To: engineering
Subject: kick-off, four-wheeled laser weeding robot

Vegetable growers are losing herbicides and can't find enough hands for weeding. They want a self-propelled, four-wheeled robot that drives along a bed, finds small weeds and kills each with a laser. We plan to build 50 a year for growers and contractors. It is a premium product: uptime matters more than the last saving.

**Field work**
- Straddle a bed 450 mm wide with seedlings 100 mm high, and treat a strip at least 350 mm wide.
- Weed at 0.5 m/s and travel between plots at 7 km/h.
- Run for 2.6 hours on its own 48 V supply at an average of 800 W, and recharge within 3 hours.
- Climb 5° on loose soil, and stay parked on 10°, nose up or nose down.
- Turn round within a circle of 4.5 m.

**Transport**
- It travels in a van: at most 1.8 m long, 0.9 m wide with the wheels straight, 1.5 m high over the aerials, and 230 kg.

**Surroundings and safety**
- Rain, dust and mud, 5 to 35 °C.
- The positioning antenna is a survey type with a 5/8 inch-11 thread, and a branch may push it with 150 N. An open service door must take 150 N at its edge.
- Fields are closed to people during work. Even so, the robot must stop for a person ahead, by hand and by radio, and no single fault may keep the drive or the laser alive. Hand stops fit 22.3 mm holes to IEC 60947-5-1.

We have sheet-metal, machining and welding shops and a coating line. Our regular suppliers cover castings, forgings, extrusions, mouldings, rubber, printed parts, gears, springs, optics and electronics.

## Design

**What the bed and the van leave free**

The tyres must stand more than 450 mm apart inside and less than 900 mm apart outside. A 630 mm track with tyres about 125 mm wide gives 505 and 755 mm. Everything between the wheels must clear 100 mm. I put the laser head in front, where nothing hides the soil, the electronics in a cabinet behind it, and cooling in the tail.

**Reaching a weed in time**

At 0.5 m/s a weed stays in a 400 mm long field for 0.8 s. A gantry carrying a 1.6 kg laser across 350 mm in 0.1 s needs 4 × 0.35 / 0.1² = 140 m/s², or 224 N, and would shake the head. Two galvanometer mirrors move only the light. Turning 7° bends the beam by 14°, which reaches 830 × tan 14° = 207 mm to each side.

A camera beside the beam would misplace tall weeds: 120 mm of offset at 750 mm distance gives 8 mm of error on a leaf 50 mm above the soil. So the camera looks at a dichroic plate set at 45° in the beam and sees along it.

The diode laser gives 60 W at 450 nm. That is 48 J for all the weeds in one field length, so the robot must slow down where they are dense.

The optics stand on a 10 mm aluminium plate carried by two steel cantilevers. Turned lens tubes and milled, black-anodised blocks enclose the beam down to the dichroic plate. A sprung shutter closes it.

**Pulling on loose soil**

With rolling resistance at 0.15 of the weight, 230 kg on 5° needs 230 × 9.81 × (0.087 + 0.15) × 0.22 = 118 N m at the wheels. At my estimate of 205 kg it is 105 N m.

Two hub motors would need two drives and two brakes, with their speeds matched in every turn. One 1.2 kW motor and a bevel differential share the torque without control. Gear pairs of 17:102 and 17:85 give 30:1, so 4 N m becomes 114 N m at 95% efficiency. At the 250 N m peak the final teeth carry 250 / 0.085 = 2,940 N. Over 22 mm at module 2, with a form factor of 0.3, that is about 223 MPa in bending, which suits case-hardened 16MnCr5. Each half shaft takes 125 N m, or 174 MPa at its 15.4 mm neck, so it is 42CrMo4.

The gear case is two halves milled from 6061 plate. A casting would need the same boring, and 50 sets hardly repay a pattern. Bearing seats and dowel holes are cut in one set-up.

**Four wheels on uneven ground**

A front beam axle fails on height. The belly is at 158 mm and the wheels rise 28 mm, so a 40 mm beam would hang at 90 mm. Each front wheel therefore has two short wishbones, milled from 7075 plate, with a coil-over damper.

The rear axle is solid, because it holds the gears. It trails from a yoke that lets it bounce by 6° and roll by 5° each way. A 2 kN knock rearward on one wheel, 315 mm from the middle, bends the 30 mm roll pin with 630 N m, or about 240 MPa. The pin is 42CrMo4 and has no shoulder where it bends most.

Skid steering would tear the bed's edges, so the front wheels steer. Each carries about 570 N by my estimate. Turning one on the spot takes roughly 0.8 × 570 × 0.13 / √8 = 21 N m of scrubbing, and 0.15 × 570 × 0.079 = 7 N m to roll it round its kingpin. Two of them, through a 90 mm pitman arm and 100 mm steering arms, need about 50 N m. The geared servo gives 30 N m continuously and 60 N m at peak, so standing turns use the peak. Pegs stop the arm 2° past full lock.

**A body for fifty a year**

A moulded shell needs tools that 50 robots won't pay for. The chassis is a laser-cut, bent and welded S235 tub under two 30 × 40 mm rails. Above it stands a frame of 25 mm square tube. The skins are 2 mm 5052 sheet, cut, bent and powder-coated. Bends stiffen most of them, and clinch nuts give them threads. Only the faceted front fascia is printed, in PA12.

The front wheel arches are cut to a radius of 310 mm. At 300 mm, like the rear ones, the outer front tyre would pass its arch by only about 2 mm at full lock and full bump together, and mud on the tread is thicker than that. The extra 10 mm makes the gap about 12 mm, to be confirmed on the first build, and leaves 18 mm of skirt above the arch for the bend.

**Energy, heat and water**

A 2,400 Wh lithium pack stands low between the axles. Using 2,100 Wh at 800 W gives 2.6 hours. The branches add up to 48.5 A, so the main fuse is 60 A and the leads are AWG8.

The laser turns 36 × 7 − 60 = 192 W into heat. A bought chiller in the tail removes it, drawing air through a filter and a duct. Rubber and foam seals close the doors, walls, deck and hood.

Most power leads lie along the deck. The cables for head and tail and the two hoses run overhead and pass grommets. The axle's cables cross close to its pivot, where they move least.

**Stopping it**

Two channels each run through two mushroom buttons, two coded door switches, a radio receiver and a radar behind the fascia. Each ends at its own contactor and its own safe-torque-off input. The contactors are in series, so either one stops drive and laser; only the small current of the precharge resistor passes round the second.

**Building and servicing**

The welded chassis takes steering and front suspension first, then the complete rear axle. Next come the upper frame, deck and battery, then skirts, walls and electronics. The optical head is aligned on a bench and lands on four screws. All cables but the aerials' follow, and then the covers and wheels. Two top-hinged doors open the cabinet, and the chiller's filler lies behind the filter. The battery comes out downward, so changing it needs a lift.

**Verdicts**

- Bed of 450 mm: met while driving straight, with 505 mm between the tyres. At full lock the front tyres swing over the bed's edges, so turns belong on the headland.
- Seedlings of 100 mm: met on firm ground with 120 mm under the gear case. Wheels that sink 20 mm use up the margin, so loose soil stays open: deeper ruts call for larger tyres.
- Strip of 350 mm: met, 400 mm.
- Weeding at 0.5 m/s: the drive does it; the killing dose is to be tested. Missed where the weeds in one field length need more than 48 J: the buyer must still name the densest growth, and the laser's power follows from it.
- Travel at 7 km/h: met, π × 0.44 m × 100 rpm = 8.3 km/h.
- 2.6 hours at 800 W: not shown. It takes 2,080 of an assumed 2,100 Wh, without reserve for ageing. A larger pack is needed, and its room, mass and charging time have to be worked out.
- Recharge: 2,400 / (48 × 20) = 2.5 hours with a 20 A charger. Whether the falling current at the end fits into the half hour left is to be tested.
- Climbing 5° on loose soil: 105 of 114 N m on paper, but 118 at the permitted 230 kg. The gears must go to about 33:1, for 125 N m and still 7.5 km/h. Only the rear wheels drive, and they need a grip of about 0.5; to be tested.
- Parking on 10°: the brake holds 5 × 30 = 150 N m against 77. It acts on the rear wheels only, and nose down they need a grip of about 0.55. Missed on wet soil, where I estimate a limit of 7°. Before release, the front hubs need spring-applied parking brakes too: with all four wheels held, a grip of tan 10° = 0.18 is enough. Their torque and their room inside the rims have to be worked out, and they add mass and cost.
- Turning circle: met, about 3.85 m over the hood's corner.
- Van: met at 1.63 m long, 0.755 m wide and 1.30 m high. The mass of 205 kg is an estimate, to be weighed.
- Antenna: 150 N at 115 mm puts 22 MPa into the 20 mm mast and 24 MPa into the 12.6 mm neck of its 5/8 inch-11 stud, against a yield of about 240 MPa: met, as is the thread. The single M8 screw and the roof sheet under it are to be tested.
- Open door: 150 N at 375 mm, pushing it further open, loads each of its two stays with about 310 N. Their 40 N is only friction, so end stops rated for this load must be specified; to be tested.
- Weather: to be tested, and with it the chiller's capacity at 35 °C.
- Stops: both channels are in place; the fault response is to be tested, and so is the stopping distance against the radar's 5 m. The buttons sit in 22.3 mm holes, as asked.
- Cost: not costed.

One weak spot matters most. The beam is open between head and soil, so safety depends on the closed field. Before release, an opaque curtain must enclose the lit field down to the soil, because a stray beam can injure someone. It would hang in front of the radar, which must therefore move up to the hood's nose; the radar's view from there, and how the curtain withstands the beam, spares the seedlings and folds for the van, have to be worked out and tested. The model has no front parking brakes and no curtain yet, its gears are still 30:1, its battery still holds 2,400 Wh, and its radar is still behind the fascia.

design.py (build123d, millimetres) builds the pieces and their assembly, and ends with product, the parts list, where each made piece names the folder of its shop programs. Its other words: bodies: what moves as one, the first standing still; joins: how the copies of a body hold; joints: a tree, each at 0 in the pose drawn; stops: copies that meet at the end of a range; loops: pins that close a linkage; couples: gears, screws, belts and cables; rolls: how it runs on the floor; springs: their two ends; order: each copy with the way it comes from, and how far; show: about six seconds of the product at work; along: threaded on before the wire is fixed; bends: pressed aside as the other moves; yearly: how many are made in a year; spec: the ratings, loads, sizes and flows of such a product; drives: what moves each axis; harnesses: wires and cables with their ends, holds and runs, cut to length; tolerances: datums, sizes and fits that matter, by piece. Part 1 of 6:

FILE: design.py
"""Self-propelled laser weeding robot. The cabinet's front wall is y = 0; the robot drives toward -y, and +x is its left."""

import math

from build123d import *


# Skins
SKIN = 2
HALF = 300
CAB_LENGTH = 655
SKIRT_Z, BELT_Z, HOOD_Z, EAVE_Z, ROOF_Z = 350, 520, 697, 970, 993
ROOF_HALF = 246
HOOD_SIDE, HOOD_NOSE, NOSE_HALF = 294, 324, 135
SEAM = 1
FRONT_ARCH_R, REAR_ARCH_R = 310, 300  # the front tyres pass with mud on them at full lock and full bump
FRONT_ARCH, REAR_ARCH = (328, 192), (920, 187)  # centres: y, z
SILL, FLANGE = 45, 25  # inner flanges
DOOR_Y0, DOOR_Y1, DOOR_Z0, DOOR_Z1, DOOR_GAP, DOOR_LIP = 58, 597, 523, 914, 2, 24
JAMB, JAMB_TOP = 50, 950
HINGE_IN, HINGE_Z, HINGE_HALF, DOOR_OPEN = 14, 898, 14, 100
STAY_DOOR, STAY_POST, STAY_RISE, STAY_OPEN, STAY_HOLES = (285, 793), (266, 575), 12, 362, (16, 40)  # pivots: x, z
LATCH_GRIP, CAM = 26.3, 4  # the cam slides behind the keeper
LATCH_Z, LATCH_LENGTH, LATCH_WIDTH, LATCH_SPINDLE = 567, 108, 32, 26
TAIL_HALF, TAIL_Z, TAIL_END, TAIL_LEAN = 245, 908, 1280, 10  # the end is taken at the belt line
WINDOW_Y, WINDOW_Z0, WINDOW_Z1, WINDOW_MARGIN, WINDOW_R, WINDOW_LAP = 785, 590, 813, 164, 12, 12
WINDOW_TAPE = 1.1  # the elastic bond lets the panes grow and shrink
GRILLE_HALF, GRILLE_Z0, GRILLE_Z1, GRILLE_HOLE, GRILLE_PITCH, GRILLE_COUNT = 180, 354, 484, 8, (12, 10), (26, 10)
GROMMET_HOLE = 50
WALL_GASKET, WALL_GASKET_GAP, WALL_GASKET_WIDTH = 3, 2, 24  # closed-cell EPDM foam, squeezed by a third
SEAL, SQUEEZE = 6, 1.5  # the seals of doors, deck and hood
FILTER, FILTER_CUT, FILTER_V = 256, 224, 146  # the chiller's air inlet in the back panel
DUCT_Z0, DUCT_Z1 = 358, 792

# Chassis
TUB_HALF, TUB_WALL, TUB_Z, TUB_Y0, TUB_Y1 = 122, 4, 162, 254, 610
RAIL_X, RAIL_W, RAIL_H, RAIL_WALL, RAIL_Z, RAIL_END = 115, 30, 40, 3, 305, 1270
RAIL_TOP, RAIL_IN, RAIL_OUT = RAIL_Z + RAIL_H, RAIL_X - RAIL_W / 2, RAIL_X + RAIL_W / 2
BULKHEAD_Y, SHELF_Z, BAY_Z = 420, 262, 326
ROD_WINDOW = (360, 418, 193, 274)  # y and z: the tie rods pass at full lock over the whole travel
LUG, PAD, FOOT = 6, 10, 8  # plate thicknesses
LUG_TAB, LEAD_IN = 40, 0.6  # the lugs stand on tabs in slots; chamfer at the mouths of bores
FASCIA_Y, FASCIA_Z, CHIN_Z, CHIN_HALF, FASCIA_WALL = 195, 224, 269, 38, 4
LIGHT = [(41, 311), (71, 291), (104, 302), (126, 318), (114, 333)]  # left half of the daytime light: x, z
LIGHT_EYE = [(60, 314), (75, 302), (104, 314)]  # the dark inset of each wing
RADAR, RADAR_Z, RADAR_LEAD = (112, 36, 15), 292, -46  # it looks through the plastic fascia
BATTERY, BATTERY_Y, BATTERY_BOSS, BATTERY_GASKET = (144, 156, 343), 508, (34, 20, 15), 10  # its sockets rise through the deck

# Wheels
TYRE_R, TYRE_HALF, BEAD_R, LIP_R, RIM_HALF, SPOKES, SPOKE_W, TREAD_BLOCKS = 220, 62, 127, 148, 54, 26, 7, 60
HALF_TRACK, FRONT_Y, REAR_Y = 315, 305, 860
HUB_FACE, HUB_FLANGE, HUB_D, HUB_PILOT, STUD_CIRCLE, RIM_PAD = 15, 12, 124, 54, 100, 14  # 4 x 100 wheel fitting
STUD, STUD_KNURL, STUD_LENGTH, NUT_CONE = 12, 12.5, 40, 21  # M12 x 1.5 wheel studs, nuts with 60 degree cones

# Front suspension and steering
KINGPIN_X, ARM, ARM_RISE, ARM_SPACING, ARM_THICK = 236, 100, 4, 92, 22
ARM_END_R = 8  # the inner ends swing clear of the tub
ARM_X = KINGPIN_X - ARM * math.cos(math.radians(ARM_RISE))
ARM_Z = TYRE_R - ARM_SPACING / 2 - ARM * math.sin(math.radians(ARM_RISE))
LUG_HALF, FORK_HALF, COLLAR, PLAY = 44, 25, 28, 0.2
SHIM = 0.5  # picked from 0.1 to 1 to suit the welded lugs
SIDE_ROOM = 1 + SHIM + PLAY / 2  # a bush's flange, a shim and the end play
PIN, PIN_BUSH = 10, 12  # ISO 7379 shoulder screws in reamed holes and 10 x 12 bushes
JOURNAL, JOURNAL_BUSH, THRUST = 20, 23, 1.5  # 6004 bearings and 20 x 23 flanged bushes
BARREL_D, BARREL_H, BOSS_END, STUB_DEPTH, CROSS_PIN_X = 42, 44, 40, 22, 29
STEER_ARM, STEER_ARM_THICK = (-32, 100), 14
STEER_ARM_KNEE, STEER_ARM_ROOT = (-16, 38), 12  # the arm bends round the spring's seat
PITMAN, PITMAN_Z, PITMAN_THICK, PITMAN_BOSS, STEER_LOCK = (18, 90), 234, 20, 8, 28
PITMAN_HUB, PITMAN_NECK, PITMAN_TAIL, PITMAN_SLIT = 20, 14, 28, 2
STEER_STOP, STOP_PEG, STOP_PEG_LENGTH, STOP_PEG_ON_ARM = 30, 16, 28, 48  # the arm meets a peg 2 degrees past full lock
REDUCER, REDUCER_LENGTH, REDUCER_PILOT, REDUCER_CIRCLE = 80, 70, 60, 70  # size 80 planetary reducer with a 20 mm shaft
BALL_WIDTH, BALL_SPACER, TIE_ROD = 14, 3, 126  # M10 rod ends
DAMPER_ON_ARM, DAMPER_TOP, STROKE, EYE_GAP, EYE_WIDTH = 56, (152, 330), 16, 18, 17.5
DAMPER_FOOT = (ARM_X + DAMPER_ON_ARM * math.cos(math.radians(ARM_RISE)), ARM_Z + DAMPER_ON_ARM * math.sin(math.radians(ARM_RISE)))
DAMPER = math.dist(DAMPER_FOOT, DAMPER_TOP)
SPRING_BORE, SPRING_SEAT, SPRING_FITTED, SPRING_COILS = 31, 30, 92, 7
FRONT_WIRE, FRONT_FREE, REAR_WIRE, REAR_FREE = 5.5, 121, 4.5, 110  # 795 N and 240 N at ride height

# Rear axle: in its own frame z runs along the axle and x rearward
FINAL_MODULE, FINAL_TEETH, FIRST_MODULE, FIRST_TEETH, PINION_TEETH, BACKLASH = 2, 85, 1.25, 102, 17, 0.1
LAY_X = FINAL_MODULE * (FINAL_TEETH + PINION_TEETH) / 2
INPUT_X = LAY_X + FIRST_MODULE * (FIRST_TEETH + PINION_TEETH) / 2
FINAL_Z, FINAL_WIDTH, FIRST_Z, FIRST_WIDTH, LAY_HUB = -28, 22, 10, 14, 28
CASE_R, CASE_END_R, CASE_WALL, CASE_HALF, ROOM_HALF = 100, 63, 11, 50, 32
CASE_DROP = 7  # degrees: at full bump the motor stays over 20 mm under the rail
KEYWAY, QUILL_KEYWAY = (6, 12.8), (6, 12.3)  # DIN 6885, in bores of 20 and 19: width, floor from the axis
LAY_SEAT, INPUT_SEAT, QUILL_SEAT = 20.01, 15.01, 35.01  # the turning rings are tight on the shafts
TIGHT, SLIDING = 0.02, 0.012  # N7 in the hubs, H7 in the gear case
DIFF_D, DIFF_CIRCLE, SPLINE_TEETH, SPLINE = 66, 84, 18, (9, 29)
TUBE_D, TUBE_BORE, TUBE_SPIGOT, TUBE_END, AXLE_BEARING = 50, 38, 46, 306, 283
SHARED_BORES = [(0, 55 + SLIDING, 13, TUBE_SPIGOT, CASE_HALF), (LAY_X, 42 + SLIDING, 12, 36, 46)]  # x; seat and its width; relief and its end
MOTOR_BORES, BRAKE_BORES = [*SHARED_BORES, (INPUT_X, 55 + SLIDING, 10, 49, CASE_HALF)], [*SHARED_BORES, (INPUT_X, 32 + SLIDING, 9, 26, CASE_HALF)]
PLATE, PLATE_CIRCLE, PLATE_NECK = 8, 84, 24
YOKE_Y, YOKE_GAP, YOKE, YOKE_LUG = 640, 104, 40, 12  # the lugs stand next to the tub's side walls
YOKE_HALF, YOKE_PIN, YOKE_PIN_LENGTH, YOKE_BUSH = YOKE_GAP - SIDE_ROOM, 16, 40, 18
ROLL_D, ROLL_BUSH, ROLL_THRUST, ROLL_HEAD = 30, 34, 2, (36, 4)  # a knock of 2 kN on one wheel bends the plain shank to 240 MPa
BLOCK_Y, BLOCK_LENGTH, BLOCK_H = YOKE_Y + YOKE / 2 + ROLL_THRUST + PLAY / 2, 68, 48
REAR_DAMPER_Y, CLEVIS, TAB_X, TAB_TOP = 800, 20, 85, 32
MOTOR, MOTOR_LENGTH, MOTOR_PILOT, MOTOR_CIRCLE, MOTOR_SHAFT = 80, 165, 70, 90, (19, 35)  # 80 mm servo flange and its keyed shaft
BRAKE_D, BRAKE_LENGTH, BRAKE_CIRCLE, BRAKE_RECESS = 103, 50, 90, 1.5  # 150 N m at the axle: twice what a slope of 10 degrees asks, and the front wheels stay down
RELEASE_Z, RELEASE_LENGTH, RELEASE_SWING = 30, 170, 12

# Upper frame
TUBE, TUBE_WALL, TUBE_R = 25, 2.5, 4
FRAME_HALF, FRAME_TOP, DECK, DECK_HALF = 250, 960, 6, 294
DECK_Z = BELT_Z - SKIN
FRAME_Z = DECK_Z - DECK
POST_X, POST_Y = FRAME_HALF - TUBE / 2, (SKIN + TUBE / 2, CAB_LENGTH - SKIN - TUBE / 2)
LEG_Y, LEG_Z = (272, 470), RAIL_TOP + PAD + FOOT
LOOM_X, LOOM_Z, LOOM_ROD = 115, 757.5, 10
FLOOR_HALF, FLOOR_Y0, FLOOR_Y1, FLOOR_Z = 215, 660, 1303, RAIL_TOP + DECK

# Head
BENCH_Z, BENCH, BENCH_HALF, BENCH_Y0, BENCH_Y1 = 770, 10, 290, -284, -8
BENCH_TOP = BENCH_Z + BENCH
BEAM_Z, MIRROR_Y, MIRROR_GAP, BEAM_LEAN = 800, -100, 30, 13  # the field of 400 x 400 lies 90 to 490 ahead of the wall
BEAM_Y = MIRROR_Y - MIRROR_GAP
SCANNER, SCANNER_ROOM, GALVO_D, GALVO_OFF = (-32, 72, BEAM_Y - 34, MIRROR_Y + 32, BEAM_Z + 62), (-22, 24, BEAM_Y - 20, MIRROR_Y + 20, BEAM_Z + 26), 28, 26
LASER_X, LASER, LENS_X, LENS_GAP = -115, (130, 70, 60), -100, 42.5  # the lenses focus at 940, on the soil
SHUTTER_X, SHUTTER_FLOOR, SHUTTER_STEM, SHUTTER_ARM, SHUTTER_SWING, CELL_D = -64, 10, 12, 40, 50, 28
OPTIC, OPTIC_SIDE, OPTIC_D, OPTIC_PLATE, WEDGE_BACK, WEDGE_Z = (-110.5, 717.5), 106, 90, 6, -55, 678
OPTIC_GLASS, OPTIC_GASKET, OPTIC_RECESS = 2.3, 1.5, 4.7  # the gaskets are squeezed by a fifth
OPTIC_TILT, OPTIC_SEAT, OPTIC_CLEAR, OPTIC_DEPTH, BEAM_WAY, BEAM_WAY_Y = 135, OPTIC_D + 0.4, 84, 30, (60, 60), MIRROR_Y - 6
CAMERA_Y, CAMERA_Z, CAMERA, CAMERA_LENGTH = -222, 715, 29, 40
LAMP_X, LAMP_Y, LAMP_Z, LAMP_PITCH, LAMP_D, CARRIER_W, CARRIER_LENGTH, LAMP_STANDOFF = 148, -153, 712, 85, 58, 104, 258, 14
LAMP_BOARD, LAMP_PLUG, LAMP_BOARD_HOLES = (84, 240), 112, [(x, y) for x in (-36, 36) for y in (-112, 0, 112)]
DOUBLER_D, DOUBLER = 80, 4  # under the mast
MAST, MAST_D, MAST_H, ANTENNA_D, WHIP, WHIP_H = (-202, 308), 20, 84, 156, (0, 80), 307

# Electrics
BOARD, STANDOFF = 1.6, 10
POWER_BOARD, CONTROL_BOARD = (100, 180), (120, 200)
POWER_AT, CONTROL_AT, MAIN_FUSE = (-185, 350), (175, 320), (2, -30)
ISOLATOR_AT = (-70, 520)
BRANCHES = {"J3": ("+48V_AUX", 10, 5.5), "J4": ("+48V_PC", 3, 1), "J5": ("+48V_SCAN", 3, 1), "J6": ("+48V_DRIVE", 40, 31), "J7": ("+48V_STEER", 7.5, 4), "J8": ("+48V_LASER", 10, 6)}  # net, fuse, amps
TERMINALS = {"J1": "+48V", "J10": "GND", "J2": "+48V", "J9": "+48V_MID", "J11": "+48V_MID", "J12": "+48V_SW"}  # M5, for angled ring lugs in rubber boots
SCAN_LINES = [*(f"{line}_{pole}" for line in ("CLOCK", "SYNC", "X", "Y") for pole in "PN"), "GND"]  # XY2-100
DECK_PORTS = {"front": (0, 370), "axle": (78, 597)}
EAR, SOCKET, MOUNT = 3, 4, 5.5
# Cased units: middle of the base; width, length and height; and the sockets on top: x, y, plug
UNITS = {
    "Laser driver": ((-180, 135, DECK_Z), (100, 150, 55), {"in": (0, 50, "XT30"), "out": (0, -50, "XT60"), "ctl": (35, 0, "JST XH 5")}),
    "Contactor A": ((-205, 540, DECK_Z), (50, 80, 70), {"in": (0, -28, "ferrule"), "out": (0, 28, "ferrule"), "coil": (14, 0, "JST XH 4")}),
    "Contactor B": ((-140, 540, DECK_Z), (50, 80, 70), {"out": (0, -28, "ferrule"), "in": (0, 28, "ferrule"), "coil": (14, 0, "JST XH 4")}),
    "24 V converter": ((-75, 400, DECK_Z), (74, 110, 40), {"in": (0, -35, "XT30"), "out": (0, 35, "Mini-Fit 2x2")}),
    "12 V converter": ((-50, 240, DECK_Z), (74, 74, 32), {"in": (-20, 0, "XT30"), "out": (20, 0, "Micro-Fit 2x1")}),
    "Scanner converter": ((-50, 110, DECK_Z), (74, 90, 32), {"in": (0, 28, "XT30"), "out": (0, -28, "JST VH 3")}),
    "Vision computer": ((175, 130, DECK_Z), (110, 130, 60), {"in": (-38, 45, "Micro-Fit 2x1"), "can": (35, 45, "JST XH 3"), "cam": (-30, -45, "USB-A"), "nav": (0, 0, "USB-A")}),
    "RTK receiver": ((55, 220, DECK_Z), (80, 110, 35), {"usb": (0, 40, "USB-C"), "gnss": (-25, -35, "SMA")}),
    "Radio receiver": ((55, 92, DECK_Z), (70, 80, 35), {"io": (15, 25, "JST XH 8"), "radio": (0, -20, "SMA")}),
    "Tilt switch": ((62, 392, DECK_Z), (30, 36, 16), {"io": (0, 0, "JST XH 4")}),
    "Braking resistor": ((82, 505, DECK_Z), (44, 80, 24), {"in": (0, -28, "XT30")}),
    "Traction driver": ((175, 515, DECK_Z), (110, 140, 45), {
        "in": (-30, -50, "XT90"), "can": (30, -50, "JST XH 3"), "motor": (10, 50, "MR60"), "enc": (10, 15, "JST XH 6"), "brake": (10, -15, "JST VH 2"), "sto": (38, -25, "JST XH 4"), "dump": (-36, -15, "XT30")}),
    "Scanner driver": ((215, -150, BENCH_TOP), (80, 150, 45), {"in": (20, 55, "JST VH 3"), "cmd": (-15, 30, "JST XH 9"), "x": (0, -50, "Micro-Fit 2x4"), "y": (0, -10, "Micro-Fit 2x4")}),
    "Chiller": ((0, 1000, FLOOR_Z), (300, 380, 340), {"in": (-115, -60, "Mini-Fit 2x1"), "ok": (70, -10, "JST XH 2"), "flow": (-15, -110, "fitting"), "back": (-40, -110, "fitting")}),
}

X, Y, Z = Vector(1, 0, 0), Vector(0, 1, 0), Vector(0, 0, 1)
SIDES = (1, -1)
CLINCH_HOLE, BELLY_HOLE = 5.4, 8.75  # for self-clinching nuts M4 and M6
DOWEL_DEPTH = 10.5
RIVET_HOLE, RIVET_HEAD = 7, 10  # for a countersunk M5 rivet nut
PITCH = {3: 0.5, 4: 0.7, 5: 0.8, 6: 1, 8: 1.25, 10: 1.5, 12: 1.75, 16: 2}
ON_BASE = (Align.CENTER, Align.CENTER, Align.MIN)
CUT = Mode.SUBTRACT


def at(x, y, z, way=Z):
    """A place whose z points along way: the seat of a screw's head, a nut or a bush."""
    return Plane((x, y, z), Y if abs(way.X) > 0.9 else X, way).location


def within(frames, places):
    return [frame * place for frame in frames for place in places]


def polar(r, angle, x=0):
    return x + r * math.cos(math.radians(angle)), r * math.sin(math.radians(angle))


def both_sides(half):
    """A closed or open line from its right half."""
    return [*half, *((-p[0], *p[1:]) for p in reversed(half))]


def about_middle(half):
    return [*half, *((p[0], -p[1], *p[2:]) for p in reversed(half))]


def tail_y(z):
    return TAIL_END - (z - BELT_Z) * math.tan(math.radians(TAIL_LEAN))


# Frames of the sub-assemblies: the left one, then the right
HOME = Location()
TURNED = [HOME, Rot(0, 0, 180)]
ENDS = within([Pos(0, CAB_LENGTH / 2, 0)], TURNED)
FRONT = within([Pos(0, FRONT_Y, 0)], TURNED)
DAMPER_SIDES = FRONT + within([Pos(0, REAR_DAMPER_Y, 0)], TURNED)
LOWER_ARMS = within(FRONT, [Pos(ARM_X, 0, ARM_Z) * Rot(0, -ARM_RISE, 0)])
UPPER_ARMS = within([Pos(0, 0, ARM_SPACING)], LOWER_ARMS)
KNUCKLES = within([Pos(0, FRONT_Y, TYRE_R) * Rot(0, a, 0) for a in (0, 180)], [Pos(KINGPIN_X, 0, 0)])
DAMPERS = within(DAMPER_SIDES, [Pos(DAMPER_FOOT[0], 0, DAMPER_FOOT[1]) * Rot(0, math.degrees(math.asin((DAMPER_TOP[0] - DAMPER_FOOT[0]) / DAMPER)), 0)])
WHEELS = [at(s * HALF_TRACK, y, TYRE_R, X * s) for y in (FRONT_Y, REAR_Y) for s in SIDES]
AXLE_SIDES = [at(0, REAR_Y, TYRE_R, X * s) for s in SIDES]
AXLE = AXLE_SIDES[0]
CASE = AXLE * Rot(0, 0, -CASE_DROP)
GEARS = CASE * Rot(180, 0, 0)  # z toward the brake
LAY, INPUT = GEARS * Pos(LAY_X, 0, 0), CASE * Pos(INPUT_X, 0, 0)
BACK = Pos(0, TAIL_END, BELT_Z) * Rot(TAIL_LEAN, 0, 0) * Plane((0, 0, 0), -X, Y).location  # the tail's back: y up the slope, z outward
DICHROIC = Pos(0, *OPTIC) * Rot(OPTIC_TILT, 0, 0)

# Fastening patterns: each place is the seat of a screw's head
PAD_HOLES = [(-28, 0), (28, 0)]
BELLY_SCREWS = [at(s * 101, y, TUB_Z - TUB_WALL, -Z) for s in SIDES for y in (290, 450, 585)]
BATTERY_SCREWS = [at(s * 55, BATTERY_Y + y, TUB_Z - TUB_WALL, -Z) for s in SIDES for y in (-60, 60)]
FASCIA_SCREWS = [at(s * 85, TUB_Y0, z, Y) for s in SIDES for z in (288, 334)]
LIGHT_PORT = at(55, TUB_Y0, 326, Y)
REDUCER_HOLES = [polar(REDUCER_CIRCLE / 2, a) for a in range(45, 360, 90)]
SERVO_SCREWS = [at(x, FRONT_Y + y, SHELF_Z, -Z) for x, y in REDUCER_HOLES]
PITMAN_AT, PINCH_SCREW = Pos(0, FRONT_Y, PITMAN_Z), at(PITMAN_HUB, 10 - PITMAN_TAIL, PITMAN_THICK / 2, X)
STOP_PEGS = [Pos(0, FRONT_Y, SHELF_Z + LUG) * Rot(0, 0, -s * STEER_STOP) * at(s * (PITMAN_NECK + STOP_PEG / 2), STOP_PEG_ON_ARM, 0, -Z) for s in SIDES]
STUDS = [polar(STUD_CIRCLE / 2, a) for a in range(45, 360, 90)]
CASE_HOLES = [polar(CASE_R - CASE_WALL / 2, a) for a in (80, 145, 215, 280)] + [polar(CASE_END_R - CASE_WALL / 2, a, INPUT_X) for a in (-75, 0, 75)] + [(104, 74.3), (104, -74.3)]
CASE_DOWELS = [polar(CASE_R - CASE_WALL / 2, 115), polar(CASE_END_R - CASE_WALL / 2, -25, INPUT_X)]
PLATE_HOLES = [polar(PLATE_CIRCLE / 2, a) for a in range(36, 360, 72)]
BLOCK_HOLES = [(BLOCK_Y + y - REAR_Y, z) for y in (12, BLOCK_LENGTH - 12) for z in (-12, 12)]
MOTOR_HOLES = [polar(MOTOR_CIRCLE / 2, a) for a in range(45, 360, 90)]
BRAKE_HOLES = [polar(BRAKE_CIRCLE / 2, a) for a in (90, 210, 330)]
DIFF_HOLES = [polar(DIFF_CIRCLE / 2, a) for a in range(0, 360, 60)]
DECK_SPAN, WALL_Z, BENCH_Y = (-260, -90, 90, 260), (720, 880), (-40, -260)
DECK_SCREWS = [at(s * POST_X, CAB_LENGTH / 2 + y, DECK_Z) for s in SIDES for y in DECK_SPAN]
KEEPER_HOLES, SENSOR_Y, SENSOR_HOLES, SILL_X = (-25, 25), 200, (-20, 20), 262
SILL_SCREWS = [at(SILL_X, -220, BELT_Z), at(SILL_X, -100, BELT_Z)] + [at(SILL_X, y, BELT_Z + SKIN) for y in (*(LATCH_SPINDLE + y for y in KEEPER_HOLES), *(SENSOR_Y + y for y in SENSOR_HOLES))]
WALL_SCREWS = [at(s * POST_X, -CAB_LENGTH / 2, z, -Y) for s in SIDES for z in WALL_Z]
COVER_SCREW_X, COVER_Z = 282, (730, 930)
COVER_SCREWS = [at(s * COVER_SCREW_X, -CAB_LENGTH / 2, z, -Y) for s in SIDES for z in COVER_Z]
APRON_X = (-190, 0, 190)
APRON_SCREWS = [at(x, CAB_LENGTH, FRAME_Z - TUBE / 2, Y) for x in APRON_X]
GRILLE_SCREWS = [at(s * (GRILLE_HALF - 8), CAB_LENGTH - 2 * SKIN, z, -Y) for s in SIDES for z in (GRILLE_Z0 + 12, GRILLE_Z1 - 12)]
FLOOR_SCREWS = [at(s * RAIL_X, y, FLOOR_Z) for s in SIDES for y in (668, 780, 1220)]
TAIL_FRONT_SCREWS = [at(s * (TAIL_HALF - 16), CAB_LENGTH - SKIN, z, -Y) for s in SIDES for z in (400, 470)]
TAIL_FLOOR_SCREWS = [at(x, FLOOR_Y1 - 10, RAIL_TOP, -Z) for x in (-180, 180)]
PANEL_SCREWS = [at(x, TAIL_END - 16, DECK_Z, -Z) for x in (-180, 180)]
TAIL_SILL_SCREWS = [at(s * (TAIL_HALF - 16), y, DECK_Z, -Z) for s in SIDES for y in (700, 1185)]
TAIL_ROOF_SCREWS = [at(x, tail_y(TAIL_Z) - 16, TAIL_Z) for x in (-180, 180)]
HINGE_LEAF, HINGE_BARREL = [(22, -12), (22, 12)], (20, 40)
BENCH_SCREWS = [at(s * POST_X, y, BENCH_TOP) for s in SIDES for y in BENCH_Y]
HOOD_SCREW_X = 274
HOOD_SCREWS = [at(s * HOOD_SCREW_X, y, BENCH_Z, -Z) for s in SIDES for y in BENCH_Y]
CARRIER_HOLES = [(s * (CARRIER_W / 2 + 12), y) for s in SIDES for y in (-90, 90)]
CARRIER_SCREWS = [at(s * LAMP_X + x, LAMP_Y + y, BENCH_Z - SKIN, -Z) for s in SIDES for x, y in CARRIER_HOLES]
WEDGE_SCREWS = [at(s * 45, y, BENCH_TOP - 5) for s in SIDES for y in (-66, -104)]
SCANNER_SCREWS = [at(x, y, BENCH_Z, -Z) for x, y in ((-24, BEAM_Y - 27), (64, BEAM_Y - 27), (64, MIRROR_Y + 24))]
SCANNER_DOWELS = [(-24, MIRROR_Y + 24), (50, BEAM_Y - 12)]
OPTIC_HOLES = [(x, y) for x in (-43, 43) for y in (-43, 43)]
LASER_SCREWS = [at(LASER_X - x, BEAM_Y + s * (LASER[1] / 2 + 6), BENCH_TOP + EAR) for x in (12, 118) for s in SIDES]
SOLENOID_SCREWS = [at(SHUTTER_X - x, BEAM_Y + SHUTTER_ARM + 23, BENCH_TOP + EAR) for x in (8, 24)]
BRACKET_SCREWS = [at(40, CAMERA_Y - y, BENCH_Z - SKIN, -Z) for y in (8, 32)]
CAMERA_SCREWS = [at(x, CAMERA_Y - y, CAMERA_Z + CAMERA / 2 + SKIN) for x, y in ((-8, 8), (8, 8), (0, 32))]
FRONT_PORTS = [(-LOOM_X, 850), (LOOM_X, 850), (-190, 820)]
REAR_PORTS = [(-LOOM_X, 810), (LOOM_X, 810), (-30, 810)]
STOP_BUTTONS, CHARGE_SOCKET, WARNING_LAMP, KEY_SWITCH = [(-170, 330), (170, 330)], (55, 330), (-55, 330), (1258, 480)
FILTER_HOLES = [(u * (FILTER / 2 - 8), v * (FILTER / 2 - 8)) for u in SIDES for v in SIDES]
AIR_INLET = BACK * Pos(0, FILTER_V)
FILTER_SCREWS = [AIR_INLET * Pos(*p, EAR) for p in FILTER_HOLES]
CHILLER_AT, CHILLER, _ = UNITS["Chiller"]
DUCT_Y = CHILLER_AT[1] + CHILLER[1] / 2
DUCT_SCREWS = [at(s * (CHILLER[0] / 2 - 12), DUCT_Y + SKIN, z, Y) for s in SIDES for z in (400, 650)]
RADAR_SEAT, RADAR_HOLES = at(0, TUB_Y0 - TUB_WALL, RADAR_Z, -Y), [(-26, 0), (26, 0)]
SHUTTER_HOLES = [(BEAM_Y - 23, BEAM_Z + 6), (MIRROR_Y + 21, BEAM_Z + 46)]
TIES = {  # cable ties through pairs of holes: x, y, z, the cable's way
    "traction": (0, 324, DECK_Z, X), "control": (30, 444, DECK_Z, X), "scanner": (-92, 179, DECK_Z, Y), "across": (50, 302, DECK_Z, X), "further": (-45, 302, DECK_Z, X), "door": (-185, 240, DECK_Z, X),
    "left lamp": (62, -41, BENCH_TOP, X), "right lamp": (-20, -41, BENCH_TOP, X),
}
TIE_HOLES = [Pos(Vector(x, y, z) + Z.cross(way) * 7 * s) for x, y, z, way in TIES.values() for s in SIDES]
ROOF_PORT = (MAST[0] + 150, MAST[1] - 110)


def ear_holes(name):
    width, length, _ = UNITS[name][1]
    return [(x, s * (length / 2 + 6)) for x in ((-width / 2 + 10, width / 2 - 10) if width > 90 else (0,)) for s in SIDES]


def unit_screws(floor):
    return [Pos(*spot) * at(x, y, EAR) for name, (spot, _, _) in UNITS.items() if spot[2] == floor for x, y in ear_holes(name)]


def board_holes(size):
    return [(s * (size[0] / 2 - 5), y) for s in SIDES for y in (5 - size[1] / 2, 0, size[1] / 2 - 5)]


ISOLATOR_SCREWS = [Pos(*ISOLATOR_AT, DECK_Z) * at(0, s * 46, EAR) for s in SIDES]
BOARD_POSTS = [Pos(*spot, DECK_Z) * at(x, y, 0) for spot, size in ((POWER_AT, POWER_BOARD), (CONTROL_AT, CONTROL_BOARD)) for x, y in board_holes(size)]


# Features that the pieces share


def block(x0, x1, y0, y1, z0, z1, mode=Mode.ADD):
    with Locations(((x0 + x1) / 2, (y0 + y1) / 2, (z0 + z1) / 2)):
        Box(abs(x1 - x0), abs(y1 - y0), abs(z1 - z0), mode=mode)


def rounds(d, z0, z1, places=(HOME,), mode=Mode.ADD):
    """A cylinder from z0 to z1 along each place's axis."""
    with Locations(*places), Locations((0, 0, min(z0, z1))):
        Cylinder(d / 2, abs(z1 - z0), align=ON_BASE, mode=mode)


def holes(d, places, depth=20, top=0):
    rounds(d, top, top - depth, places, CUT)


def tapped(d, places, depth, top=0):
    """Blind threads; the tap drill goes three pitches deeper."""
    holes(d, places, depth, top)
    holes(d - PITCH[d], places, depth + 3 * PITCH[d], top)


def lead_in(d, places):
    with Locations(*places), Locations((0, 0, -LEAD_IN)):
        Cone(d / 2, d / 2 + LEAD_IN, LEAD_IN, align=ON_BASE, mode=CUT)


def rivet_seats(places):
    with Locations(*places):
        CounterSinkHole(RIVET_HOLE / 2, RIVET_HEAD / 2, 2 * RAIL_WALL, 90)


def outline(plane, points):
    """A closed sketch through (u, v) or (u, v, corner radius)."""
    with BuildSketch(plane, mode=Mode.PRIVATE) as sketch:
        corners = [p[:2] for p in points]
        turning = sum(a[0] * b[1] - a[1] * b[0] for a, b in zip(corners, corners[1:] + corners[:1]))
        Polygon(*(corners if turning > 0 else corners[::-1]), align=None)
        for u, v, radius in (p for p in points if len(p) == 3):
            fillet(sketch.vertices().sort_by_distance((u, v, 0))[0], radius)
    return sketch.sketch


def oblong(plane, u0, u1, v0, v1, radius):
    return outline(plane, [(u0, v0, radius), (u1, v0, radius), (u1, v1, radius), (u0, v1, radius)])


def square(plane, side, radius):
    return oblong(plane, -side / 2, side / 2, -side / 2, side / 2, radius)


def folded(plane, path, t=SKIN, radius=SKIN):
    """The section of a bent sheet that lies to the left of path."""
    ways = [(Vector(*b) - Vector(*a)).normalized() for a, b in zip(path, path[1:])]
    near, far = [], []
    for point, before, after in zip(path, ways[:1] + ways, ways + ways[-1:]):
        inner = Vector(*point) + Z.cross(before + after) * (t / (1 + before.dot(after)))
        turn = before.cross(after).Z
        radii = [(), ()] if abs(turn) < 1e-9 else [(radius + t,), (radius,)] if turn > 0 else [(radius,), (radius + t,)]
        near.append((*point, *radii[0]))
        far.append((inner.X, inner.Y, *radii[1]))
    return outline(plane, near + far[::-1])


def across(y):
    """The plane at y with u = x and v = z; extruding from it goes forward."""
    return Plane.XZ.offset(-y)


def along(x):
    return Plane.YZ.offset(x)


def level(z):
    return Plane.XY.offset(z)


def turned(profile, mode=Mode.ADD):
    revolve(outline(Plane.XZ, profile), Axis.Z, mode=mode)


def hexagon(flats, z0, z1, mode=Mode.ADD):
    extrude(outline(level(z0), [polar(flats / math.sqrt(3), a) for a in range(0, 360, 60)]), z1 - z0, mode=mode)


def key_seat(width, length, middle, floor):
    """A DIN 6885 A keyway on the +x side of a shaft along z."""
    with BuildSketch(along(floor), mode=Mode.PRIVATE) as slot:
        with Locations((0, middle)):
            SlotOverall(length, width, rotation=90)
    extrude(slot.sketch, width, mode=CUT)


def keyway(size, z0, z1):
    block(0, size[1], -size[0] / 2, size[0] / 2, z0, z1, CUT)


def involute(z, module, count, backlash=BACKLASH, tip=1, root=1.25):
    """A spur gear's outline, 20 degrees, with a tooth on +x."""
    pitch, pressure = module * count / 2, math.radians(20)
    base, top, bottom = pitch * math.cos(pressure), pitch + tip * module, pitch - root * module
    start = max(base, bottom)

    def half_tooth(r):
        roll = math.acos(min(base / r, 1))
        return math.degrees((math.pi * module / 2 - backlash) / (2 * pitch) + math.tan(pressure) - pressure - math.tan(roll) + roll)

    with BuildLine(mode=Mode.PRIVATE) as tooth:
        for s in SIDES:
            ThreePointArc(*(polar(r, s * half_tooth(r)) for r in (start, (start + top) / 2, top)))
            if bottom < base:
                Line(*(polar(r, s * half_tooth(r)) for r in (bottom, base)))
        ThreePointArc(*(polar(top, s * half_tooth(top)) for s in (-1, 0, 1)))
        ThreePointArc(*(polar(bottom, a) for a in (half_tooth(bottom), 180 / count, 360 / count - half_tooth(bottom))))
    with BuildSketch(level(z), mode=Mode.PRIVATE) as sketch:
        make_face([edge.rotate(Axis.Z, 360 * k / count) for k in range(count) for edge in tooth.edges()])
    return sketch.sketch


def teeth(z0, z1, module, count):
    """Cuts the gaps of a spur gear into a turned blank."""
    gear = involute(0, module, count)
    with BuildSketch(level(z0), mode=Mode.PRIVATE) as gaps:
        Circle(module * (count / 2 + 2))
        add(gear, mode=CUT)
    extrude(gaps.sketch, z1 - z0, mode=CUT)


def box_tube(w, h, wall, length):
    extrude(oblong(level(-length / 2), -w / 2, w / 2, -h / 2, h / 2, TUBE_R), length)
    extrude(oblong(level(-length / 2), wall - w / 2, w / 2 - wall, wall - h / 2, h / 2 - wall, TUBE_R - wall), length, mode=CUT)


def sleeve(bore, d, length):
    return [(bore / 2, 0), (d / 2, 0), (d / 2, length), (bore / 2, length)]


def threaded_end(z, r=9.995):
    """A journal's end at z, with 20 mm of M16 that runs out under the washer."""
    return [(r, z - 0.5), (r - 0.5, z), (8, z), (8, z + 21.5), (6.5, z + 23), (0, z + 23)]


# Chassis

LUG_TAB_Z = [ARM_Z + (ARM_SPACING + s * LUG_TAB) / 2 for s in SIDES]


def make_tub():
    with BuildPart() as tub:
        extrude(folded(across(TUB_Y1), [(-TUB_HALF, RAIL_Z), (-TUB_HALF, TUB_Z), (TUB_HALF, TUB_Z), (TUB_HALF, RAIL_Z)], TUB_WALL, TUB_WALL), TUB_Y1 - TUB_Y0)
        extrude(oblong(along(0), *ROD_WINDOW, 8), TUB_HALF, both=True, mode=CUT)
        for span in ((TUB_Y0, FRONT_Y - LUG_HALF + PLAY / 2), (FRONT_Y + LUG_HALF - PLAY / 2, FRONT_Y + LUG_HALF + LUG + PLAY / 2)):
            block(-TUB_HALF, TUB_HALF, *span, LUG_TAB_Z[0] + PLAY / 2, LUG_TAB_Z[1] - PLAY / 2, CUT)
        rounds(16, 0, TUB_HALF, [PITMAN_AT * PINCH_SCREW], CUT)  # a driver reaches the pitman arm's clamp
        extrude(oblong(level(TUB_Z), -60, 60, 270, 412, 20), TUB_WALL, mode=CUT)  # steering hatch
        extrude(oblong(level(TUB_Z), -75, 75, BATTERY_Y - 81, BATTERY_Y + 81, 6), TUB_WALL, mode=CUT)  # battery hatch
        holes(BELLY_HOLE, BELLY_SCREWS, 2 * TUB_WALL)
    return tub.part


def make_front_plate():
    with BuildPart() as plate:
        extrude(outline(across(TUB_Y0), both_sides([(TUB_HALF, TUB_Z, 2 * TUB_WALL), (TUB_HALF, RAIL_Z - 8), (RAIL_OUT, RAIL_Z), (RAIL_OUT, RAIL_TOP, 4)])), TUB_WALL)
        holes(4.5, FASCIA_SCREWS)
        holes(20, [LIGHT_PORT])  # lamp lead
        holes(13, [RADAR_SEAT * Pos(RADAR_LEAD, 0)])
        holes(4, [RADAR_SEAT * Pos(*p) for p in RADAR_HOLES])
    return plate.part


def make_rear_plate():
    with BuildPart() as plate:
        extrude(outline(across(TUB_Y1 + TUB_WALL), both_sides([(TUB_HALF, TUB_Z, 2 * TUB_WALL), (TUB_HALF, RAIL_Z), (RAIL_IN - PLAY, RAIL_Z), (RAIL_IN - PLAY, BAY_Z)])), TUB_WALL)
        with Locations(*[(s * (YOKE_GAP + YOKE_LUG / 2), TUB_Y1, TYRE_R) for s in SIDES]):
            Box(YOKE_LUG + PLAY, 2 * TUB_WALL, LUG_TAB + PLAY, mode=CUT)
    return plate.part


def make_bulkhead():
    inside = TUB_HALF - TUB_WALL - PLAY
    with BuildPart() as plate:
        extrude(outline(across(BULKHEAD_Y + TUB_WALL), both_sides([(inside, TUB_Z + TUB_WALL, 6), (inside, RAIL_Z - SEAM), (RAIL_IN - SEAM, RAIL_Z - SEAM), (RAIL_IN - SEAM, BAY_Z)])), TUB_WALL)
    return plate.part


def make_servo_shelf():
    inside, tongue = TUB_HALF - TUB_WALL - PLAY, 50  # the tie rods rise beside the tongue
    with BuildPart() as shelf:
        extrude(outline(level(SHELF_Z), both_sides([(inside, TUB_Y0, 8), (inside, ROD_WINDOW[0], 4), (tongue, ROD_WINDOW[0], 8), (tongue, BULKHEAD_Y, 4)])), LUG)
        holes(REDUCER_PILOT + 2 * PLAY, [at(0, FRONT_Y, SHELF_Z, -Z)])
        holes(6.6, SERVO_SCREWS)
        rounds(STOP_PEG + PLAY, 0, LUG, STOP_PEGS, CUT)
    return shelf.part


def make_stop_peg():
    return make_disc(STOP_PEG, STOP_PEG_LENGTH)


def make_belly_plate():
    with BuildPart() as plate:
        extrude(oblong(level(TUB_Z), -112, 112, TUB_Y0 + 8, TUB_Y1 - 2, 10), -TUB_WALL)
        holes(6.6, BELLY_SCREWS + BATTERY_SCREWS)
    return plate.part


RAILS = [at(s * RAIL_X, (TUB_Y0 + RAIL_END) / 2, RAIL_Z + RAIL_H / 2, -Y) for s in SIDES]


def make_rail():
    with BuildPart() as rail:
        box_tube(RAIL_W, RAIL_H, RAIL_WALL, RAIL_END - TUB_Y0)
        rivet_seats([RAILS[0].inverse() * screw * Pos(0, 0, -DECK) for screw in FLOOR_SCREWS[:3]])
    return rail.part


def make_cross_member():
    with BuildPart() as member:
        box_tube(RAIL_W, RAIL_H, RAIL_WALL, 2 * RAIL_IN)
        holes(3.3, [at(0, -RAIL_H / 2, RAIL_IN / 2, -Y)], 6)  # vent
    return member.part


def make_tow_eye():
    """It hooks round the cross member's lower rear edge, which is its origin."""
    with BuildPart() as eye:
        extrude(outline(level(-PAD / 2), [(0, 0), (0, 30, 2), (12, 30, 6), (34, -8, 20), (34, -54, 26), (-RAIL_W, -54, 26), (-RAIL_W, 0, 2)]), PAD)
        holes(28, [(4, -26)], top=PAD / 2)
    return eye.part


def make_wishbone_lug():
    low, high, nose = ARM_Z, ARM_Z + ARM_SPACING, ARM_X + 12
    tab = [(TUB_HALF, LUG_TAB_Z[0]), *((TUB_HALF - TUB_WALL, z) for z in LUG_TAB_Z), (TUB_HALF, LUG_TAB_Z[1])]
    with BuildPart() as lug:
        extrude(outline(across(LUG / 2), [(TUB_HALF, low - 12, 3), (nose, low - 12, 11), (nose, low + 12, 8), (TUB_HALF + 12, low + 26, 8), (TUB_HALF + 12, high - 26, 8), (nose, high - 12, 8), (nose, high + 12, 11), (TUB_HALF, high + 20), *tab]), LUG)
        holes(PIN, [at(ARM_X, LUG, z, Y) for z in (low, high)])
    return lug.part


def make_damper_lug():
    x, z = DAMPER_TOP
    with BuildPart() as lug:
        extrude(outline(across(LUG / 2), [(RAIL_OUT, z - 19), (x + 13, z - 12, 11), (x + 13, z + 12, 11), (RAIL_OUT, z + 12)]), LUG)
        holes(PIN, [at(x, LUG, z, Y)])
    return lug.part


def make_yoke_lug():
    wall = TUB_Y1 + TUB_WALL - YOKE_Y
    with BuildPart() as lug:
        extrude(outline(Plane.XY, about_middle([(wall - TUB_WALL, LUG_TAB / 2), (wall, LUG_TAB / 2), (wall, 42), (22, 20, 19)])), YOKE_LUG)
        holes(YOKE_BUSH, [HOME], top=YOKE_LUG)
        lead_in(YOKE_BUSH, [at(0, 0, 0, -Z)])
    return lug.part


def make_pad(thickness=PAD, hole=8):
    with BuildPart() as pad:
        extrude(oblong(Plane.XY, -41, 41, -18, 18, 4), thickness)
        holes(hole, PAD_HOLES, top=thickness)
    return pad.part


def make_foot():
    return make_pad(FOOT, 9)


def fascia_body(inset):
    """The faceted nose of the chassis: a flat brow, a chin and two cheeks."""
    chin, jaw = Vector(CHIN_HALF, FASCIA_Y, CHIN_Z), Vector(104, TUB_Y0 - 10, FASCIA_Z)
    facets = [(Vector(0, jaw.Y - 14, jaw.Z) - chin).cross(X), (jaw - chin).cross(Vector(RAIL_OUT, FASCIA_Y, RAIL_Z) - chin)]
    with BuildPart(mode=Mode.PRIVATE) as body:
        half = [(jaw.X - inset, FASCIA_Z + inset, 10 - inset), (118 - inset, RAIL_Z - 8 + inset / 2), (RAIL_OUT - inset, RAIL_Z + inset / 2), (RAIL_OUT - inset, RAIL_TOP - inset, 8 - inset)]
        extrude(outline(across(TUB_Y0 - TUB_WALL), both_sides(half)), TUB_Y0 - TUB_WALL - FASCIA_Y - 1.5 * inset)
        for s, way in ((1, facets[0]), (1, facets[1]), (-1, facets[1])):
            split(bisect_by=Plane((s * chin.X, chin.Y, chin.Z), z_dir=(s * way.X, way.Y, way.Z)).offset(-inset), keep=Keep.BOTTOM)
    return body.part


def light_eyes(margin):
    return [offset(outline(across(FASCIA_Y + 2.5), [(s * x, z, 1) for x, z in LIGHT_EYE]), margin, mode=Mode.PRIVATE) for s in SIDES]


def make_fascia():
    outside, inside = fascia_body(0), fascia_body(FASCIA_WALL)
    light = outline(across(FASCIA_Y), both_sides([(*p, 2) for p in LIGHT]))
    recess, eyes = offset(light, 0.4), light_eyes(0.1)
    with BuildPart() as fascia:
        add(outside)
        add(inside, mode=CUT)
        rounds(11, -TUB_WALL, FASCIA_Y + 3 - TUB_Y0, FASCIA_SCREWS)
        add(outside, mode=Mode.INTERSECT)
        extrude(recess, -2.5, mode=CUT)
        for eye_face in eyes:
            extrude(eye_face, 2.5)
        extrude(outline(across(FASCIA_Y), both_sides([(CHIN_HALF - 2, CHIN_Z + 4), (66, 289), (39, 307)])), -2.5, mode=CUT)  # sunken nose panel
        block(-100, 100, FASCIA_Y, FASCIA_Y + 8, 315, 324, CUT)  # light slot
        holes(3.3, FASCIA_SCREWS, 18)
    return fascia.part


def make_light_lens():
    eyes = light_eyes(0.5)
    with BuildPart() as lens:
        extrude(outline(across(FASCIA_Y + 2.5), both_sides([(*p, 2) for p in LIGHT])), 4)
        for eye_face in eyes:
            extrude(eye_face, 4, mode=CUT)
    return lens.part


# Front suspension and steering

FORK_GAP = COLLAR / 2 + 1 + PLAY
ARM_HALF = LUG_HALF - SIDE_ROOM


def wishbone(window):
    """An arm along x from its inner pivot; window is half of the opening between its legs."""
    r = ARM_THICK / 2
    half = [*window, (-r, ARM_HALF), (20, ARM_HALF, 20), (window[0][0] + 10 if len(window) == 2 else 44, FORK_HALF, 10), (ARM + r, FORK_HALF), (ARM + r, FORK_GAP), (ARM - 21, FORK_GAP, 5.5)]
    plate = extrude(outline(level(-r), about_middle(half)), ARM_THICK)
    fillet(plate.edges().filter_by(Axis.Y).group_by(Axis.X)[0], ARM_END_R)
    holes(PIN_BUSH, [at(x, LUG_HALF, 0, Y) for x in (0, ARM)], 2 * LUG_HALF)
    lead_in(PIN_BUSH, [at(x, s * y, 0, Y * s) for x, y in ((0, ARM_HALF), (ARM, FORK_HALF)) for s in SIDES])


def make_lower_wishbone():
    with BuildPart() as arm:
        wishbone([(70, EYE_GAP / 2, 5.5), (38, EYE_GAP / 2, 6), (16, 27, 8), (-ARM_THICK / 2, 27)])
        holes(PIN, [at(DAMPER_ON_ARM, LUG_HALF, 0, Y)], 2 * LUG_HALF)
    return arm.part


def make_upper_wishbone():
    with BuildPart() as arm:
        wishbone([(66, 24, 20), (-ARM_THICK / 2, 24)])
    return arm.part


def make_kingpin_collar():
    top = (ARM_SPACING - BARREL_H) / 2 - THRUST - PLAY
    with BuildPart() as collar:
        extrude(oblong(level(-13), -COLLAR / 2, COLLAR / 2, -COLLAR / 2, COLLAR / 2, 7), top + 13)
        holes(JOURNAL, [HOME], 40, top)
        lead_in(JOURNAL, [at(0, 0, top)])
        holes(PIN, [at(0, COLLAR, 0, Y)], 2 * COLLAR)
        lead_in(PIN, [at(0, s * COLLAR / 2, 0, Y * s) for s in SIDES])
    return collar.part


KINGPIN = [(0, -59), (9.2, -59), (9.98, -58), (9.98, 58), (9.2, 59), (0, 59)]


def make_kingpin():
    with BuildPart() as pin:
        turned(KINGPIN)
        holes(PIN, [at(0, JOURNAL, s * ARM_SPACING / 2, Y) for s in SIDES], 2 * JOURNAL)
    return pin.part


def make_knuckle():
    r = BARREL_D / 2
    with BuildPart() as knuckle:
        with BuildSketch(level(-STEER_ARM_THICK / 2)):  # steering arm
            add(outline(Plane.XY, [(-r, 0), (r, 0), (r, r), (STEER_ARM_ROOT, r, 9), (STEER_ARM[0] + 8, STEER_ARM[1] + 12, 11), (STEER_ARM[0] - 17, STEER_ARM[1] + 12, 11), (*STEER_ARM_KNEE, 30)]))
        extrude(amount=STEER_ARM_THICK)
        rounds(BARREL_D, -BARREL_H / 2, BARREL_H / 2)
        block(0, BOSS_END, -r, r, -BARREL_H / 2, BARREL_H / 2)
        holes(JOURNAL_BUSH, [HOME], BARREL_H, BARREL_H / 2)
        lead_in(JOURNAL_BUSH, [at(0, 0, s * BARREL_H / 2, Z * s) for s in SIDES])
        holes(10, [STEER_ARM], top=STEER_ARM_THICK / 2)
        holes(JOURNAL, [at(BOSS_END, 0, 0, X)], STUB_DEPTH + 2)
        lead_in(JOURNAL, [at(BOSS_END, 0, 0, X)])
        holes(5, [(CROSS_PIN_X, 0)], BARREL_H, BARREL_H / 2)
    return knuckle.part


HUB_BACK, HUB_FRONT, HUB_LIP = -30, 18, -38  # the outer faces of the two bearings, and the end of the seal's seat
STUB_COLLAR = HALF_TRACK + HUB_BACK - KINGPIN_X - BOSS_END
STUB_AXLE = [(0, -STUB_DEPTH), (9.5, -STUB_DEPTH), (10.02, 1.5 - STUB_DEPTH), (10.02, 0), (13, 0), (13, STUB_COLLAR - 1), (12.5, STUB_COLLAR), (9.995, STUB_COLLAR), *threaded_end(STUB_COLLAR + HUB_FRONT - HUB_BACK - 0.5)]


def make_stub_axle():
    with BuildPart() as stub:
        turned(STUB_AXLE)
        holes(5, [at(0, JOURNAL, CROSS_PIN_X - BOSS_END, Y)], 2 * JOURNAL)
    return stub.part


HUB_SEAT = (42 - TIGHT) / 2
HUB_RIM = [(HUB_D / 2 - 1, HUB_FACE - HUB_FLANGE), (HUB_D / 2, HUB_FACE - HUB_FLANGE + 1), (HUB_D / 2, HUB_FACE - 1), (HUB_D / 2 - 1, HUB_FACE), (HUB_PILOT / 2, HUB_FACE), (HUB_PILOT / 2, HUB_FACE + 6), (HUB_PILOT / 2 - 1, HUB_FACE + 7), (21.5, HUB_FACE + 7), (HUB_SEAT, HUB_FACE + 6)]
FRONT_HUB = [(21.5, HUB_LIP), (27, HUB_LIP), (28, HUB_LIP + 1), (28, HUB_FACE - HUB_FLANGE), *HUB_RIM, (HUB_SEAT, HUB_FRONT - 12), (18, HUB_FRONT - 12), (18, HUB_BACK + 12), (HUB_SEAT, HUB_BACK + 12), (HUB_SEAT, HUB_LIP + 1)]
REAR_HUB = [(10.5, -20), (13.4, -20), (13.4, -19.5), (15, -17.5), (15, -7), (22, -7), (22, HUB_FACE - HUB_FLANGE), *HUB_RIM, (HUB_SEAT, HUB_FACE), (10, HUB_FACE), (10, -19.5)]


def make_front_hub():
    with BuildPart() as hub:
        turned(FRONT_HUB)
        holes(STUD_KNURL, STUDS, top=HUB_FACE)
    return hub.part


def make_rear_hub():
    with BuildPart() as hub:
        turned(REAR_HUB)
        holes(STUD_KNURL, STUDS, top=HUB_FACE)
        keyway(KEYWAY, -20, HUB_FACE)
    return hub.part


HUB_SPACER, LAY_SPACER, ROD_END_SPACER = sleeve(20.2, 26, HUB_FRONT - HUB_BACK - 24), sleeve(20.2, 26, ROOM_HALF - LAY_HUB), sleeve(10.2, 13, BALL_SPACER)


def make_round(profile):
    """A piece that is only turned."""
    with BuildPart() as piece:
        turned(profile)
    return piece.part


def make_pitman_arm():
    half = [(PITMAN_HUB, -PITMAN_TAIL, 3), (PITMAN_HUB, 12, 12), (PITMAN_NECK, 30, 12), (PITMAN_NECK, PITMAN[1] - 26, 12), (PITMAN[0] + 12, PITMAN[1] - 10, 10), (PITMAN[0] + 12, PITMAN[1] + 12, 11)]
    with BuildPart() as arm:
        extrude(outline(Plane.XY, both_sides(half)), PITMAN_THICK)
        rounds(36, -PITMAN_BOSS, 0)
        rounds(JOURNAL, -PITMAN_BOSS, PITMAN_THICK, mode=CUT)
        lead_in(JOURNAL, [at(0, 0, PITMAN_THICK)])
        with Locations(Rot(0, 0, 90)):
            keyway(KEYWAY, -PITMAN_BOSS, PITMAN_THICK)
        block(-PITMAN_SLIT / 2, PITMAN_SLIT / 2, -PITMAN_TAIL, 0, -PITMAN_BOSS, PITMAN_THICK, CUT)  # the clamp takes the play out of the key
        holes(9, [PINCH_SCREW], PITMAN_HUB)
        holes(8, [PINCH_SCREW], 2 * PITMAN_HUB)
        holes(10, [(s * PITMAN[0], PITMAN[1]) for s in SIDES], top=PITMAN_THICK)
    return arm.part


def make_tie_rod():
    with BuildPart() as rod:
        hexagon(17, -TIE_ROD / 2, TIE_ROD / 2)
        tapped(10, [at(0, 0, s * TIE_ROD / 2, Z * s) for s in SIDES], 22)
    return rod.part


def make_coil_spring(wire):
    return make_round(sleeve(SPRING_BORE, SPRING_BORE + 2 * wire, SPRING_FITTED))

# Rear axle


def case_outline(z, inset):
    """Two circles and their tangents."""
    angle = math.degrees(math.acos((CASE_R - CASE_END_R) / INPUT_X))
    big, small = ([polar(r - inset, a, x) for a in angles] for r, x, angles in ((CASE_R, 0, (angle, 180, -angle)), (CASE_END_R, INPUT_X, (-angle, 0, angle))))
    with BuildSketch(level(z), mode=Mode.PRIVATE) as sketch:
        with BuildLine():
            ThreePointArc(*big)
            Line(big[2], small[0])
            ThreePointArc(*small)
            Line(small[2], big[0])
        make_face()
    return sketch.sketch


def case_half(s, bores):
    """The half on side s of the parting; the bearings' outer rings slide into its seats."""
    face = [Rot(0, 0, CASE_DROP) * at(0, 0, s * CASE_HALF, Z * s)]
    extrude(case_outline(0, 0), s * CASE_HALF)
    extrude(case_outline(0, CASE_WALL), s * ROOM_HALF, mode=CUT)
    for x, seat, width, relief, end in bores:
        rounds(seat, 0, s * (ROOM_HALF + width + PLAY), [(x, 0)], CUT)
        lead_in(seat, [at(x, 0, s * ROOM_HALF, -Z * s)])
        rounds(relief, 0, s * end, [(x, 0)], CUT)
    lead_in(TUBE_SPIGOT, face)
    holes(8, within(face, [Pos(*p) for p in PLATE_HOLES]))
    rounds(5, 0, s * DOWEL_DEPTH, CASE_DOWELS, CUT)


def make_motor_case():
    with BuildPart() as case:
        case_half(1, MOTOR_BORES)
        holes(MOTOR_PILOT, [(INPUT_X, 0)], 3.5, CASE_HALF)
        lead_in(MOTOR_PILOT, [at(INPUT_X, 0, CASE_HALF)])
        holes(6, [(INPUT_X + x, y) for x, y in MOTOR_HOLES], top=CASE_HALF)
        tapped(6, [at(x, y, 0, -Z) for x, y in CASE_HOLES], 12)
    return case.part


def make_brake_case():
    with BuildPart() as case:
        case_half(-1, BRAKE_BORES)
        holes(BRAKE_D + PLAY, [at(INPUT_X, 0, -CASE_HALF, -Z)], BRAKE_RECESS)
        lead_in(BRAKE_BORES[-1][3], [at(INPUT_X, 0, BRAKE_RECESS - CASE_HALF, -Z)])
        holes(5, within([at(INPUT_X, 0, -CASE_HALF, -Z)], [Pos(*p) for p in BRAKE_HOLES]))
        holes(6.6, CASE_HOLES, CASE_HALF)
    return case.part


def tip_radius(module, count):
    return module * (count / 2 + 1) - 0.02


FINAL_WHEEL = [(DIFF_D / 2, FINAL_Z), (tip_radius(FINAL_MODULE, FINAL_TEETH), FINAL_Z), (tip_radius(FINAL_MODULE, FINAL_TEETH), FINAL_Z + FINAL_WIDTH), (DIFF_D / 2 + 1, FINAL_Z + FINAL_WIDTH), (DIFF_D / 2, FINAL_Z + FINAL_WIDTH - 1)]
LAY_WHEEL = [(10.6, 0), (19, 0), (19, FIRST_Z), (tip_radius(FIRST_MODULE, FIRST_TEETH), FIRST_Z), (tip_radius(FIRST_MODULE, FIRST_TEETH), FIRST_Z + FIRST_WIDTH), (19, FIRST_Z + FIRST_WIDTH), (19, LAY_HUB), (10, LAY_HUB), (10, 0.6)]
LAY_PINION, INPUT_PINION = (FINAL_Z - 1, FINAL_Z + FINAL_WIDTH + 1), (-FIRST_Z - FIRST_WIDTH - 2, 2 - FIRST_Z)


def pinion_blank(shaft, module, span):
    return [(shaft, span[0]), (tip_radius(module, PINION_TEETH), span[0]), (tip_radius(module, PINION_TEETH), span[1]), (shaft, span[1])]


LAYSHAFT = [(0, -44), (9.3, -44), (LAY_SEAT / 2, -43), (LAY_SEAT / 2, -ROOM_HALF), (13, -ROOM_HALF), *pinion_blank(13, FINAL_MODULE, LAY_PINION), (13, 0), (LAY_SEAT / 2, 0), (LAY_SEAT / 2, 43), (9.3, 44), (0, 44)]
